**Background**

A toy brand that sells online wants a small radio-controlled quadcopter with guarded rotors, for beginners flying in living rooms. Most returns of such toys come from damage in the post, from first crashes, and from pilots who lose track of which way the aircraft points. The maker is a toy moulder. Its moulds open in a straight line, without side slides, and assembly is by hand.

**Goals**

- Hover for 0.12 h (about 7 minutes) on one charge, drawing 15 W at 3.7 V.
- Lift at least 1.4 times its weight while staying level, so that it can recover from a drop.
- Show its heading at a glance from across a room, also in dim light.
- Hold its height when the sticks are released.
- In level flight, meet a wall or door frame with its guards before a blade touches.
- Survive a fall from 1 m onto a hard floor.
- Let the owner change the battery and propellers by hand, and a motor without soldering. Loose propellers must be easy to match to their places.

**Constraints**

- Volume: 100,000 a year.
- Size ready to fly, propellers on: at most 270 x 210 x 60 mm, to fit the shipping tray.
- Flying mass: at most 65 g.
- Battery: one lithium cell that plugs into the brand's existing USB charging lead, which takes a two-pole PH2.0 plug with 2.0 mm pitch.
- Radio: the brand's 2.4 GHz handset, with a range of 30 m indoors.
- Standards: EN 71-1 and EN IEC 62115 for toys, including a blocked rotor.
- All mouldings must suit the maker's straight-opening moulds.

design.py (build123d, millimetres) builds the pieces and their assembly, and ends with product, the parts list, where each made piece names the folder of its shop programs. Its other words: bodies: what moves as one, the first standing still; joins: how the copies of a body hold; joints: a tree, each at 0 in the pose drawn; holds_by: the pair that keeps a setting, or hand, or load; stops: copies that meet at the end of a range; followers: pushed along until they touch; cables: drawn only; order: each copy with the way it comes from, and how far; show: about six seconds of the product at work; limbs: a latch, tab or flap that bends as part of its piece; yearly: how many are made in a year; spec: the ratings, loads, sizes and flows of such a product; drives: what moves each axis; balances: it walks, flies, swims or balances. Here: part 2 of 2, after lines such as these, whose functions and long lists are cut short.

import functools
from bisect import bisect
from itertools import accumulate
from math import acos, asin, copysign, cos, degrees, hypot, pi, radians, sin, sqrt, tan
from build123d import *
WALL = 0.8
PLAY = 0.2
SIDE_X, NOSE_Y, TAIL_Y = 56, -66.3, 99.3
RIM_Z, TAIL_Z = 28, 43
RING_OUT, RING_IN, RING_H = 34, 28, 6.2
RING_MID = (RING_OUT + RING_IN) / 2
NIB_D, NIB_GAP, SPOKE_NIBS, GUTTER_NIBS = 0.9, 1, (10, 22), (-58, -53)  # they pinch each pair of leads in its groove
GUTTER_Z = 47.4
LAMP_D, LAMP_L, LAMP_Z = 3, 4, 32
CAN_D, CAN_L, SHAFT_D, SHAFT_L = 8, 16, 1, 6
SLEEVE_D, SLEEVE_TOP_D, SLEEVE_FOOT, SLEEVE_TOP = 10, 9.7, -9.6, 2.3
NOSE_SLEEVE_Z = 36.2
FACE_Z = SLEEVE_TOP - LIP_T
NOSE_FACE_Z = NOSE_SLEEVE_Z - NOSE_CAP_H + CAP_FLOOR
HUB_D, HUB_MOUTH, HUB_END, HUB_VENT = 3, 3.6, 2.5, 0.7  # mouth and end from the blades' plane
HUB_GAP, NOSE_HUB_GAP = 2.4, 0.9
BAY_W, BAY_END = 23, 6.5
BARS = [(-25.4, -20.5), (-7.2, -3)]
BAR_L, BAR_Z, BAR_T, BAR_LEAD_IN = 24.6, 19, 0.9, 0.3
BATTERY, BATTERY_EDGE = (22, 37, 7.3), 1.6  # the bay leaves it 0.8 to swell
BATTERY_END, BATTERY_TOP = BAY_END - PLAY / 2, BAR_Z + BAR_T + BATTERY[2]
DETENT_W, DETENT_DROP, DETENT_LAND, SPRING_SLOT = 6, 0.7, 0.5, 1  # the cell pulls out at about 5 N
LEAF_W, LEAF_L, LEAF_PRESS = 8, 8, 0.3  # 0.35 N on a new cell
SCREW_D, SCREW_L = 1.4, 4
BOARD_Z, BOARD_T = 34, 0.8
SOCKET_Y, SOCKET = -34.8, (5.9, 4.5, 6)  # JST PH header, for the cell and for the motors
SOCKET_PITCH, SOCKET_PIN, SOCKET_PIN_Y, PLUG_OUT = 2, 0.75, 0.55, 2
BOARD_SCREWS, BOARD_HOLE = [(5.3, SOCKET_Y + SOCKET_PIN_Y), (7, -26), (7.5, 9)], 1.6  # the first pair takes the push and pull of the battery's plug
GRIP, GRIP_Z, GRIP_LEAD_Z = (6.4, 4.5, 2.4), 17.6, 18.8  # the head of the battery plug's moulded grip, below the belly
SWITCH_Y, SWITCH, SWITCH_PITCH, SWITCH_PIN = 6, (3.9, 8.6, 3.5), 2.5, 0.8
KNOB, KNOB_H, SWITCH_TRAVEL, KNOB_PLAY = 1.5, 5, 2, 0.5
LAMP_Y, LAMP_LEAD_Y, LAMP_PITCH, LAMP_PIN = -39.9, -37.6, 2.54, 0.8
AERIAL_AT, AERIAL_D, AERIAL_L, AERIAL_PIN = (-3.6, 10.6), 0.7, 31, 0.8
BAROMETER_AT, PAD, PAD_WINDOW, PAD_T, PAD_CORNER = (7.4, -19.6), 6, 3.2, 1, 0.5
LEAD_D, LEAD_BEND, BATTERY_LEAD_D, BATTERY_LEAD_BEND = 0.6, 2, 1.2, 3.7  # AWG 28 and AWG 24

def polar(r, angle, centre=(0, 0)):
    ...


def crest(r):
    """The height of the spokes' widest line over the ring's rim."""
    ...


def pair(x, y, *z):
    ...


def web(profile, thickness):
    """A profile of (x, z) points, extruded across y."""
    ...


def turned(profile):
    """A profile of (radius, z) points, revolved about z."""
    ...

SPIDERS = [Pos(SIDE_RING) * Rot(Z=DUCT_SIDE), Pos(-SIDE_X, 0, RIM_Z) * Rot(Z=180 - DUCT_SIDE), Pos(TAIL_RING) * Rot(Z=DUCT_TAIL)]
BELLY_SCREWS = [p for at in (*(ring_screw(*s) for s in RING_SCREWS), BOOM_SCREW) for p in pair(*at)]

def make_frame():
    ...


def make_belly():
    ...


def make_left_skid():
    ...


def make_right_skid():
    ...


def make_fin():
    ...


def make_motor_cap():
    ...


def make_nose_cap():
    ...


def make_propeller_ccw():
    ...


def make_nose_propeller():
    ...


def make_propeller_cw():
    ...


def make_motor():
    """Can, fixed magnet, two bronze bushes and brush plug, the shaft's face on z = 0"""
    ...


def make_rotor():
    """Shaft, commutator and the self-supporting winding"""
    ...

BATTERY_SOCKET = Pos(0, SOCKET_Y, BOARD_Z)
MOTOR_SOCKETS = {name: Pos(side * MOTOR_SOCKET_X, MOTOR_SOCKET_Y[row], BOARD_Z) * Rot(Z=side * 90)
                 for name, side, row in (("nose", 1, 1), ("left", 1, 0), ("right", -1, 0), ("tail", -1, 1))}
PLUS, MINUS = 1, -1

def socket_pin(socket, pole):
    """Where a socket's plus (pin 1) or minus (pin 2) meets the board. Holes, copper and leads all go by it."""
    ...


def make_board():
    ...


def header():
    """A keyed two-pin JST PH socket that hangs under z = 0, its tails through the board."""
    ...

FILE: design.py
def plug(end):
    """The plug of that socket, with its key, as it sits in it; it reaches down to z = end."""
    w, d, h = SOCKET
    with BuildPart() as body:
        with Locations((0, 0, end)):
            Box(w - 0.98, d - 0.98, -end - 1.2, align=(Align.CENTER, Align.CENTER, Align.MIN))
        with Locations((0, d / 2 - 0.5, -h)):
            Box(0.7, 0.8, h - 1.5, align=(Align.CENTER, Align.CENTER, Align.MIN))
        with Locations(*pair(SOCKET_PITCH / 2, SOCKET_PIN_Y, 0)):
            Cylinder(SOCKET_PIN / 2 - 0.05, h - 1, align=(Align.CENTER, Align.CENTER, Align.MAX), mode=Mode.SUBTRACT)
    return body.part


def make_battery_socket():
    return header()


def make_battery_plug():
    """The cell's plug in a moulded grip, which takes the pull off its leads."""
    with BuildPart() as body:
        with Locations((0, 0, GRIP_Z - BOARD_Z)):
            Box(*GRIP, align=(Align.CENTER, Align.CENTER, Align.MIN))
        fillet(body.edges(), 0.4)
        add(plug(GRIP_Z + GRIP[2] / 2 - BOARD_Z))
    return body.part


def make_motor_socket():
    return header()


def make_motor_plug():
    return plug(-SOCKET[2] - PLUG_OUT)


def make_switch():
    w, length, h = SWITCH
    with BuildPart() as body:
        Box(w, length, h, align=(Align.CENTER, Align.CENTER, Align.MIN))
        with Locations((0, 0, 1.5)):
            Box(w - 1, 4 + SWITCH_TRAVEL, 1.6, align=(Align.CENTER, Align.CENTER, Align.MIN), mode=Mode.SUBTRACT)
            Box(KNOB + 0.2, KNOB + SWITCH_TRAVEL + 0.4, h, align=(Align.CENTER, Align.CENTER, Align.MIN), mode=Mode.SUBTRACT)
        with GridLocations(0, SWITCH_PITCH, 1, 3):
            Cylinder(SWITCH_PIN / 2 - 0.05, BOARD_T + 1, align=(Align.CENTER, Align.CENTER, Align.MAX))
    return body.part


def make_switch_slider():
    with BuildPart() as slider:
        with Locations((0, 0, 1.53)):
            Box(SWITCH[0] - 1.06, 4, 1.54, align=(Align.CENTER, Align.CENTER, Align.MIN))
            Box(KNOB, KNOB, SWITCH[2] + KNOB_H - 1.53, align=(Align.CENTER, Align.CENTER, Align.MIN))
    return slider.part


def make_lamp():
    """A 3 mm LED without a flange that looks along -y, its leads bent up into the board 2 behind its body."""
    back = LAMP_LEAD_Y - LAMP_Y
    with BuildPart() as lamp:
        with BuildSketch(Plane.XZ):
            Circle(LAMP_D / 2)
        extrude(amount=LAMP_L)
        fillet(lamp.edges().sort_by(Axis.Y)[0], LAMP_D / 2 - 0.05)
        with Locations(*pair(LAMP_PITCH / 2, 0, -0.25)):
            Box(0.4, back + 0.25, 0.5, align=(Align.CENTER, Align.MIN, Align.MIN))
        with Locations(*pair(LAMP_PITCH / 2, back, 0)):
            Box(0.4, 0.5, BOARD_Z + BOARD_T + 0.6 - LAMP_Z, align=(Align.CENTER, Align.CENTER, Align.MIN))
    return lamp.part


def make_aerial():
    """A quarter wave of insulated wire, from its hole in the board back into the boom"""
    with BuildPart() as wire:
        with BuildLine(Plane.YZ) as way:
            FilletPolyline((0, -BOARD_T - 0.5), (0, 2.5), (AERIAL_L - 1.6, 2.5), radius=2.1)
        with BuildSketch(Plane.XY.offset(-BOARD_T - 0.5)):
            Circle(AERIAL_D / 2)
        sweep(path=way.wire())
    return wire.part


def make_pad():
    """Open-cell foam that keeps the rotors' wash off the barometer"""
    with BuildPart() as pad:
        with BuildSketch():
            RectangleRounded(PAD, PAD, PAD_CORNER)
        extrude(amount=PAD_T)
    return pad.part


def make_collar():
    """The same foam round the barometer, which carries the pad"""
    with BuildPart() as collar:
        with BuildSketch():
            RectangleRounded(PAD, PAD, PAD_CORNER)
            RectangleRounded(PAD_WINDOW, PAD_WINDOW, PAD_CORNER, mode=Mode.SUBTRACT)
        extrude(amount=PAD_T)
    return collar.part


def make_battery():
    with BuildPart() as cell:
        Box(*BATTERY, align=(Align.CENTER, Align.MAX, Align.MIN))
        fillet(cell.edges().filter_by(Axis.Z), 2.5)
        fillet(cell.edges().filter_by(Plane.XY), BATTERY_EDGE)
    return cell.part


def make_screw():
    """A pan head screw for plastics, with its cross recess."""
    with BuildPart() as screw:
        add(turned([(0, -SCREW_L), (0.15, -SCREW_L), (SCREW_D / 2, 1.12 - SCREW_L), (SCREW_D / 2, 0), (1.33, 0), (1.33, 0.67), (0.95, 1.16), (0, 1.16)]))
        add([Rot(Z=a) * web([(-0.8, 1.2), (-0.25, 0.3), (0.25, 0.3), (0.8, 1.2)], 0.35) for a in (0, 90)], mode=Mode.SUBTRACT)
    return screw.part


# Each motor's face, its shaft along z; the nose motor hangs upside down
MOTORS = {"nose": Pos(0, NOSE_Y, NOSE_FACE_Z) * Rot(X=180), "left": Pos(SIDE_X, 0, RIM_Z + FACE_Z), "right": Pos(-SIDE_X, 0, RIM_Z + FACE_Z), "tail": Pos(0, TAIL_Y, TAIL_Z + FACE_Z)}
HUB = Pos(Z=HUB_GAP + HUB_MOUTH)
BOARD_TOP = BOARD_Z + BOARD_T

if __name__ == "__main__":
    motor, rotor, motor_cap, motor_socket, motor_plug = make_motor(), make_rotor(), make_motor_cap(), make_motor_socket(), make_motor_plug()
    cw, screw = make_propeller_cw(), make_screw()
    assembly = Compound(children=[
        Location() * make_frame(),  # Frame-1
        Location() * make_belly(),  # Belly-1
        Location() * make_left_skid(),  # Left skid-1
        Location() * make_right_skid(),  # Right skid-1
        Location() * make_fin(),  # Tail fin-1
        *[at * motor for at in MOTORS.values()],  # Motor
        *[at * rotor for at in MOTORS.values()],  # Motor rotor
        Pos(0, NOSE_Y, NOSE_SLEEVE_Z) * make_nose_cap(),  # Nose cap-1
        *[at * Pos(Z=SLEEVE_FOOT) * motor_cap for at in SPIDERS],  # Motor cap
        Pos(0, NOSE_Y, NOSE_FACE_Z - NOSE_HUB_GAP - HUB_MOUTH) * make_nose_propeller(),  # Nose propeller-1
        MOTORS["tail"] * HUB * make_propeller_ccw(),  # Propeller CCW-1
        MOTORS["left"] * HUB * cw,  # Propeller CW-1
        MOTORS["right"] * HUB * cw,  # Propeller CW-2
        Pos(Z=BOARD_Z) * make_board(),  # Control board-1
        BATTERY_SOCKET * make_battery_socket(),  # Battery socket-1
        BATTERY_SOCKET * make_battery_plug(),  # Battery plug-1
        *[at * motor_socket for at in MOTOR_SOCKETS.values()],  # Motor socket
        *[at * motor_plug for at in MOTOR_SOCKETS.values()],  # Motor plug
        Pos(0, SWITCH_Y, BOARD_TOP) * make_switch(),  # Power switch-1
        Pos(0, SWITCH_Y + SWITCH_TRAVEL / 2, BOARD_TOP) * make_switch_slider(),  # Switch slider-1
        Pos(0, LAMP_Y, LAMP_Z) * make_lamp(),  # Head lamp-1
        Pos(*AERIAL_AT, BOARD_TOP) * make_aerial(),  # Aerial-1
        Pos(*BAROMETER_AT, BOARD_TOP) * make_collar(),  # Barometer collar-1
        Pos(*BAROMETER_AT, BOARD_TOP + PAD_T) * make_pad(),  # Barometer pad-1
        Pos(0, BATTERY_END, BAR_Z + BAR_T) * make_battery(),  # Battery-1
        *[Pos(p) * Rot(X=180) * screw for p in BELLY_SCREWS],  # Belly screw
        *[Pos(*p, BOARD_Z) * Rot(X=180) * screw for at in BOARD_SCREWS for p in pair(*at)],  # Board screw
    ])


def bent(corners, radius):
    """The points of a lead from the first corner to the last, bent round each corner between."""
    corners = [Vector(c) for c in corners]
    way = [corners[0]]
    for a, b, c in zip(corners, corners[1:], corners[2:]):
        come, go = (b - a).normalized(), (c - b).normalized()
        turn = acos(come.dot(go))
        start, inward = b - come * radius * tan(turn / 2), (go - come * cos(turn)).normalized()
        way += [start + come * radius * sin(turn * k / 3) + inward * radius * (1 - cos(turn * k / 3)) for k in range(4)]
    way.append(corners[-1])
    return [tuple(p) for p, before in zip(way, [None, *way]) if before is None or (p - before).length > 0.2]


def motor_lead(name, pole):
    """One lead's way from a motor's tail to its own pin of the plug, which it enters through a slack loop"""
    v, (x, y) = pole * LEAD_D / 2, socket_pin(MOTOR_SOCKETS[name], pole)
    mouth, side = BOARD_Z - SOCKET[2] - PLUG_OUT, copysign(1, x)
    if name == "nose":
        tail, level = NOSE_FACE_Z + CAN_L, 31.2 + v
        way = [(v, *polar(LEAD_BEND, a, (NOSE_Y + 0.5 + LEAD_BEND, tail))) for a in range(180, 89, -30)]
        way += [(v, at, tail + LEAD_BEND) for at in (NOSE_Y + 5, *GUTTER_NIBS)]
        way += [(v, -49, GUTTER_Z + 1.1 + v)]
        hull = [(0, -45, GUTTER_Z + 0.5 + v), (0, -38, 46.2 + 1.4 * v), (v, -31.6 - v, 41 + 2 * v), (8.2, -31.6 - v, 36.2), (9.6 + v, -31.2 - v, level), (13, -21, level), (18.2, -9, level)]
    else:
        tail, duct, deck = FACE_Z - CAN_L, CAN_D / 2 + 0.55, WALL + 0.45
        place = SPIDERS[("left", "right", "tail").index(name)]
        spot = lambda r, z: tuple((place * Pos(r, v, z)).position)
        ring_way = [*(polar(LEAD_BEND, a, (duct - LEAD_BEND, tail)) for a in range(180, 361, 30)), (duct, tail + 2), (duct, SLEEVE_FOOT),
                    *(polar(LEAD_BEND, a, (duct + LEAD_BEND, crest(duct + LEAD_BEND) - LEAD_BEND - 0.25)) for a in (180, 155, 130, 105)),
                    *((r, crest(r) - 0.2) for r in (8, *SPOKE_NIBS))]
        way = [spot(r, z) for r, z in ring_way]
        hull = [spot(RING_IN - 1, crest(RING_IN - 1) - 0.2), spot(RING_IN + WALL, 0), spot(RING_MID - 0.6, deck)]
        if name == "tail":
            level = 30 + v
            hull += [(v, 63, 42), (v, 54, 37.4), (v - 2, 40, 35.4), (v - 3.6, 28, 32.6), (v - 8.5, 16, 30.8 + v), (-14, 10.5, level), (-18.2, 7.6, level)]
        else:
            outer = v * side
            level = RIM_Z + deck + LEAD_D / 2 + outer
            hull += [spot(RING_MID + 8.3 + 3 * outer, deck)]
    out = x + side * 2 * LEAD_BEND
    return way + bent([*hull, (out, y, level), (out, y, mouth - LEAD_BEND), (x, y, mouth - LEAD_BEND), (x, y, mouth)], LEAD_BEND)


def battery_lead(pole):
    """One lead's way from the plug's grip round a slack loop, and along the cell's sealed end into its far corner"""
    r, front, loop_x = BATTERY_LEAD_BEND, BATTERY_END - BATTERY[1], BAY_W / 2 - BATTERY_LEAD_D
    low = Vector(0, SOCKET_Y, GRIP_LEAD_Z)
    back = front - BATTERY_LEAD_D - 0.05 - SOCKET_Y
    rise = Vector(0, back, sqrt(4 * r * r - back * back))
    low += Vector(1, 0, 0).cross(rise).normalized() * pole * BATTERY_LEAD_D / 2
    high, root = low + rise, -7.4 - pole
    return bent([low + (GRIP[0] / 2, 0, 0), low + (loop_x, 0, 0), high + (loop_x, 0, 0), high + (root + 2.4, 0, 0), (root, front, high.Z - 0.6)], r)


def copies(name, count):
    return [f"{name}-{k + 1}" for k in range(count)]


NUMBERS = {name: k + 1 for k, name in enumerate(MOTORS)}
PROPELLERS = {"nose": "Nose propeller-1", "left": "Propeller CW-1", "right": "Propeller CW-2", "tail": "Propeller CCW-1"}
CAPS = ["Nose cap-1", *copies("Motor cap", 3)]
ABOVE, BELOW = [0, 0, 1], [0, 0, -1]
MOTOR_RPM = 45000
ORANGE, BLACK = "#ff9a14 plastic", "black plastic"
MOTOR = f"coreless DC motor 8 x 16, 3.7 V 3.7 W, {MOTOR_RPM} rpm, 1 mm shaft"
SLIDE_SWITCH = "slide switch SS12D00G5, 0.5 A"

product = {
    "name": "Quadcopter",
    "yearly": 100000,
    "pieces": {
        "Frame": {"folder": "frame", "material": "PP", "finish": ORANGE},
        "Belly": {"folder": "belly", "material": "PP", "finish": BLACK},
        "Left skid": {"folder": "left_skid", "material": "TPU", "finish": BLACK},
        "Right skid": {"folder": "right_skid", "material": "TPU", "finish": BLACK},
        "Tail fin": {"folder": "tail_fin", "material": "PP", "finish": BLACK},
        "Motor cap": {"folder": "motor_cap", "material": "PP", "finish": BLACK},
        "Nose cap": {"folder": "nose_cap", "material": "PP", "finish": BLACK},
        "Nose propeller": {"folder": "nose_propeller", "material": "PA6", "finish": BLACK},
        "Propeller CCW": {"folder": "propeller_ccw", "material": "PA6", "finish": BLACK},
        "Propeller CW": {"folder": "propeller_cw", "material": "PA6", "finish": BLACK},
        "Control board": {"folder": "control_board", "material": "FR4", "finish": "green plastic"},
        "Barometer collar": {"folder": "barometer_collar", "material": "foam", "finish": "dark grey foam"},
        "Barometer pad": {"folder": "barometer_pad", "material": "foam", "finish": "dark grey foam"},
        "Motor": {"bought": MOTOR, "material": "steel", "finish": "nickel", "grams": 2.9},
        "Motor rotor": {"bought": MOTOR, "material": "copper", "finish": "copper", "grams": 0.6},
        "Battery": {"bought": "lithium polymer cell 3.7 V 500 mAh 25C, 7.3 x 22 x 37, with protection circuit, thermistor and 40 mm leads", "finish": BLACK, "grams": 13.5},
        # It bears the 4 A of hover; the 7 A of full throttle are over its rating, and the controller throttles back to 4.5 A after 2 s
        "Battery socket": {"bought": "battery connector header PH2.0, 2 solid pins at 2.0, 4.5 A continuous", "material": "PA6", "finish": "light grey plastic", "grams": 0.12},
        "Battery plug": {"bought": "battery connector plug PH2.0, 2 poles at 2.0, 4.5 A continuous, with moulded grip, on the cell's leads", "material": "PA6", "finish": BLACK, "grams": 0.3},
        "Motor socket": {"bought": "connector header JST B2B-PH-K-S, 2 pins at 2.0, 2 A", "material": "PA6", "finish": "white plastic", "grams": 0.12},
        "Motor plug": {"bought": "connector plug JST PHR-2, 2 poles at 2.0, 2 A", "material": "PA6", "finish": "white plastic", "grams": 0.1},
        "Power switch": {"bought": SLIDE_SWITCH, "finish": "zinc steel", "grams": 0.25},
        "Switch slider": {"bought": SLIDE_SWITCH, "finish": BLACK, "grams": 0.05},
        "Head lamp": {"bought": "white LED 3 mm without flange, 4 long, 3 V 20 mA, formed leads", "finish": "white plastic", "grams": 0.1},
        "Aerial": {"bought": "insulated wire aerial 0.7 x 31, 2.4 GHz", "material": "copper", "finish": "white plastic", "grams": 0.04},
        "Belly screw": {"bought": f"TAPPING {SCREW_D}x{SCREW_L}", "finish": "blackened steel"},
        "Board screw": {"bought": f"TAPPING {SCREW_D}x{SCREW_L}", "finish": "blackened steel"},
    },
    "bodies": {"airframe": ["Frame-1"], "slider": ["Switch slider-1"],
               **{f"{name} rotor": [f"Motor rotor-{k}", PROPELLERS[name]] for name, k in NUMBERS.items()}},
    "joins": [*([f"Motor-{k}", "Frame-1", "press"] for k in NUMBERS.values()),
              *([PROPELLERS[name], f"Motor rotor-{k}", "press"] for name, k in NUMBERS.items()),
              *([cap, "Frame-1", "snap"] for cap in CAPS),
              *([f"Motor-{k}", cap, "press"] for k, cap in zip(NUMBERS.values(), CAPS)),
              *([leg, "Belly-1", "snap"] for leg in ("Left skid-1", "Right skid-1", "Tail fin-1")),
              ["Battery-1", "Belly-1", "snap"],
              *([part, "Control board-1", "solder"] for part in (*copies("Motor socket", 4), "Battery socket-1", "Power switch-1", "Head lamp-1", "Aerial-1")),
              *([f"Motor plug-{k}", f"Motor socket-{k}", "press"] for k in NUMBERS.values()),
              ["Battery plug-1", "Battery socket-1", "press"],
              ["Barometer collar-1", "Control board-1", "glue"],
              ["Barometer pad-1", "Barometer collar-1", "glue"]],
    # Seen from above, the nose and tail rotors turn anticlockwise and the side rotors clockwise
    "joints": [*({"name": f"{name} rotor", "type": "hinge", "on": "airframe", "moves": f"{name} rotor", "at": at.position,
                  "axis": [0, 0, 1 if name in ("nose", "tail") else -1]} for name, at in MOTORS.items()),
               {"name": "power", "type": "slide", "on": "airframe", "moves": "slider", "at": [0, SWITCH_Y, BOARD_TOP + SWITCH[2]], "axis": [0, -1, 0],
                "range": [0, SWITCH_TRAVEL], "holds_by": ["Switch slider-1", "Power switch-1"]}],
    "stops": [{"joint": "power", "at": at, "between": ["Switch slider-1", "Power switch-1"]} for at in (0, SWITCH_TRAVEL)],
    "limbs": [{"name": "leaf", "of": "Belly-1", "box": [[-(LEAF_W + SPRING_SLOT) / 2, BARS[1][0] - LEAF_L, BATTERY_TOP - 1], [(LEAF_W + SPRING_SLOT) / 2, BARS[1][0], RIM_Z + 2 * WALL]],
               "at": [0, BARS[1][0] - LEAF_L, RIM_Z + WALL / 2], "axis": [1, 0, 0], "range": [0, 9]}],
    "followers": [{"joint": "leaf", "between": ["Belly-1", "Battery-1"], "toward": -1}],
    # Direct drive, 0.78 mN m per ampere. Hover: 15 g a side rotor at 20,800 rpm and 0.67 mN m. The arms are unequal, so the tail rotor carries 12 g,
    #   and the nose rotor 18 g at 0.8 mN m, a seventh over its rating for the 7 minutes of a flight.
    # Full throttle: 28 g a rotor at 28,400 rpm, 1.25 mN m and 1.7 A. The speed given is that of the motor without its propeller
    "drives": [{"joint": f"{name} rotor", "by": [f"Motor-{k}", f"Motor rotor-{k}"], "rated": 0.0007, "peak": 0.00125, "speed": MOTOR_RPM * 6} for name, k in NUMBERS.items()],
    "balances": True,
    # Rails: VBAT, 3.7 V from the cell through its plug, 4 A at most in hover and 7 A at full throttle; VM, the same behind the load switch Q5, which the slide switch works
    #   and which cuts all drives; +2V5 from the regulator U5, 40 mA, for controller, radio, motion sensor and barometer.
    # Nose, left, right and tail motor: low-side MOSFETs Q1 to Q4 (CSD16327Q3) with flywheel diodes, 2 A sockets J2 to J5, one pair of AWG 28 leads each, 1.1 A in hover and 1.7 A at most.
    #   Red or white is plus, on pin 1 (VM) of every socket. The inverted nose motor turns as the side motors do, seen from its shaft, so only the tail motor has white and black leads.
    # All current returns through the shunt R14. A blocked rotor draws 1.3 A more than the throttle asks in hover, 2.9 A more at full throttle, and the controller then cuts the drives.
    # Head lamp and blue lamp: on VM through their resistors and the transistor Q6; red lamp: on the controller's output that works Q6. They blink for a low cell or a lost link.
    # There are no brakes or encoders: the loop closes on the motion sensor.
    "cables": [*({"d": LEAD_D, "finish": f"{colour} plastic", "through": [["airframe", p] for p in motor_lead(name, pole)]}
                 for name in MOTORS for pole, colour in zip((PLUS, MINUS), ("white", "black") if name == "tail" else ("red", "blue"))),
               *({"d": BATTERY_LEAD_D, "finish": "black rubber", "through": [["airframe", p] for p in battery_lead(pole)]} for pole in (PLUS, MINUS))],
    "order": [{"put": ["Frame-1"]},
              *({"put": [f"Motor-{k}", f"Motor rotor-{k}"], "from": BELOW, "travel": 25} for k in NUMBERS.values()),
              {"put": CAPS, "from": BELOW, "travel": 16},
              {"group": "controller", "steps": [
                  {"put": ["Control board-1"]},
                  {"put": [*copies("Motor socket", 4), "Battery socket-1", "Head lamp-1"], "from": BELOW, "travel": 6},
                  {"put": ["Power switch-1", "Switch slider-1"], "from": ABOVE, "travel": 6},
                  {"put": ["Aerial-1", "Barometer collar-1"], "from": ABOVE, "travel": 6},
                  {"put": ["Barometer pad-1"], "from": ABOVE, "travel": 6}]},
              {"put": ["@controller"], "from": BELOW, "travel": 30},
              {"put": copies("Board screw", 2 * len(BOARD_SCREWS)), "from": BELOW, "travel": 12},
              {"put": copies("Motor plug", 4), "from": BELOW, "travel": 10},
              {"group": "undercarriage", "steps": [
                  {"put": ["Belly-1"]},
                  {"put": ["Left skid-1", "Right skid-1", "Tail fin-1"], "from": BELOW, "travel": 10}]},
              {"put": ["@undercarriage"], "from": BELOW, "travel": 30},
              {"put": copies("Belly screw", len(BELLY_SCREWS)), "from": BELOW, "travel": 15},
              {"put": [PROPELLERS[name] for name in ("left", "right", "tail")], "from": ABOVE, "travel": 10},
              {"put": [PROPELLERS["nose"]], "from": BELOW, "travel": 10},
              {"put": ["Battery-1"], "path": [[0, BARS[0][0] - BATTERY_END - PLAY, 0], [0, 0, -30]]},
              {"put": ["Battery plug-1"], "from": BELOW, "travel": 6}],
    "show": [{"move": {"power": SWITCH_TRAVEL}, "seconds": 0.6},
             {"light": True, "seconds": 0.6},
             {"move": {f"{name} rotor": 720 for name in MOTORS}, "seconds": 1.6},
             {"move": {f"{name} rotor": 3600 for name in MOTORS}, "seconds": 3.2, "steady": True}],
    "spec": {"size": [190, 240, 55], "grams": 58, "volts": 3.7, "watts": 15, "run_hours": 0.12},
}
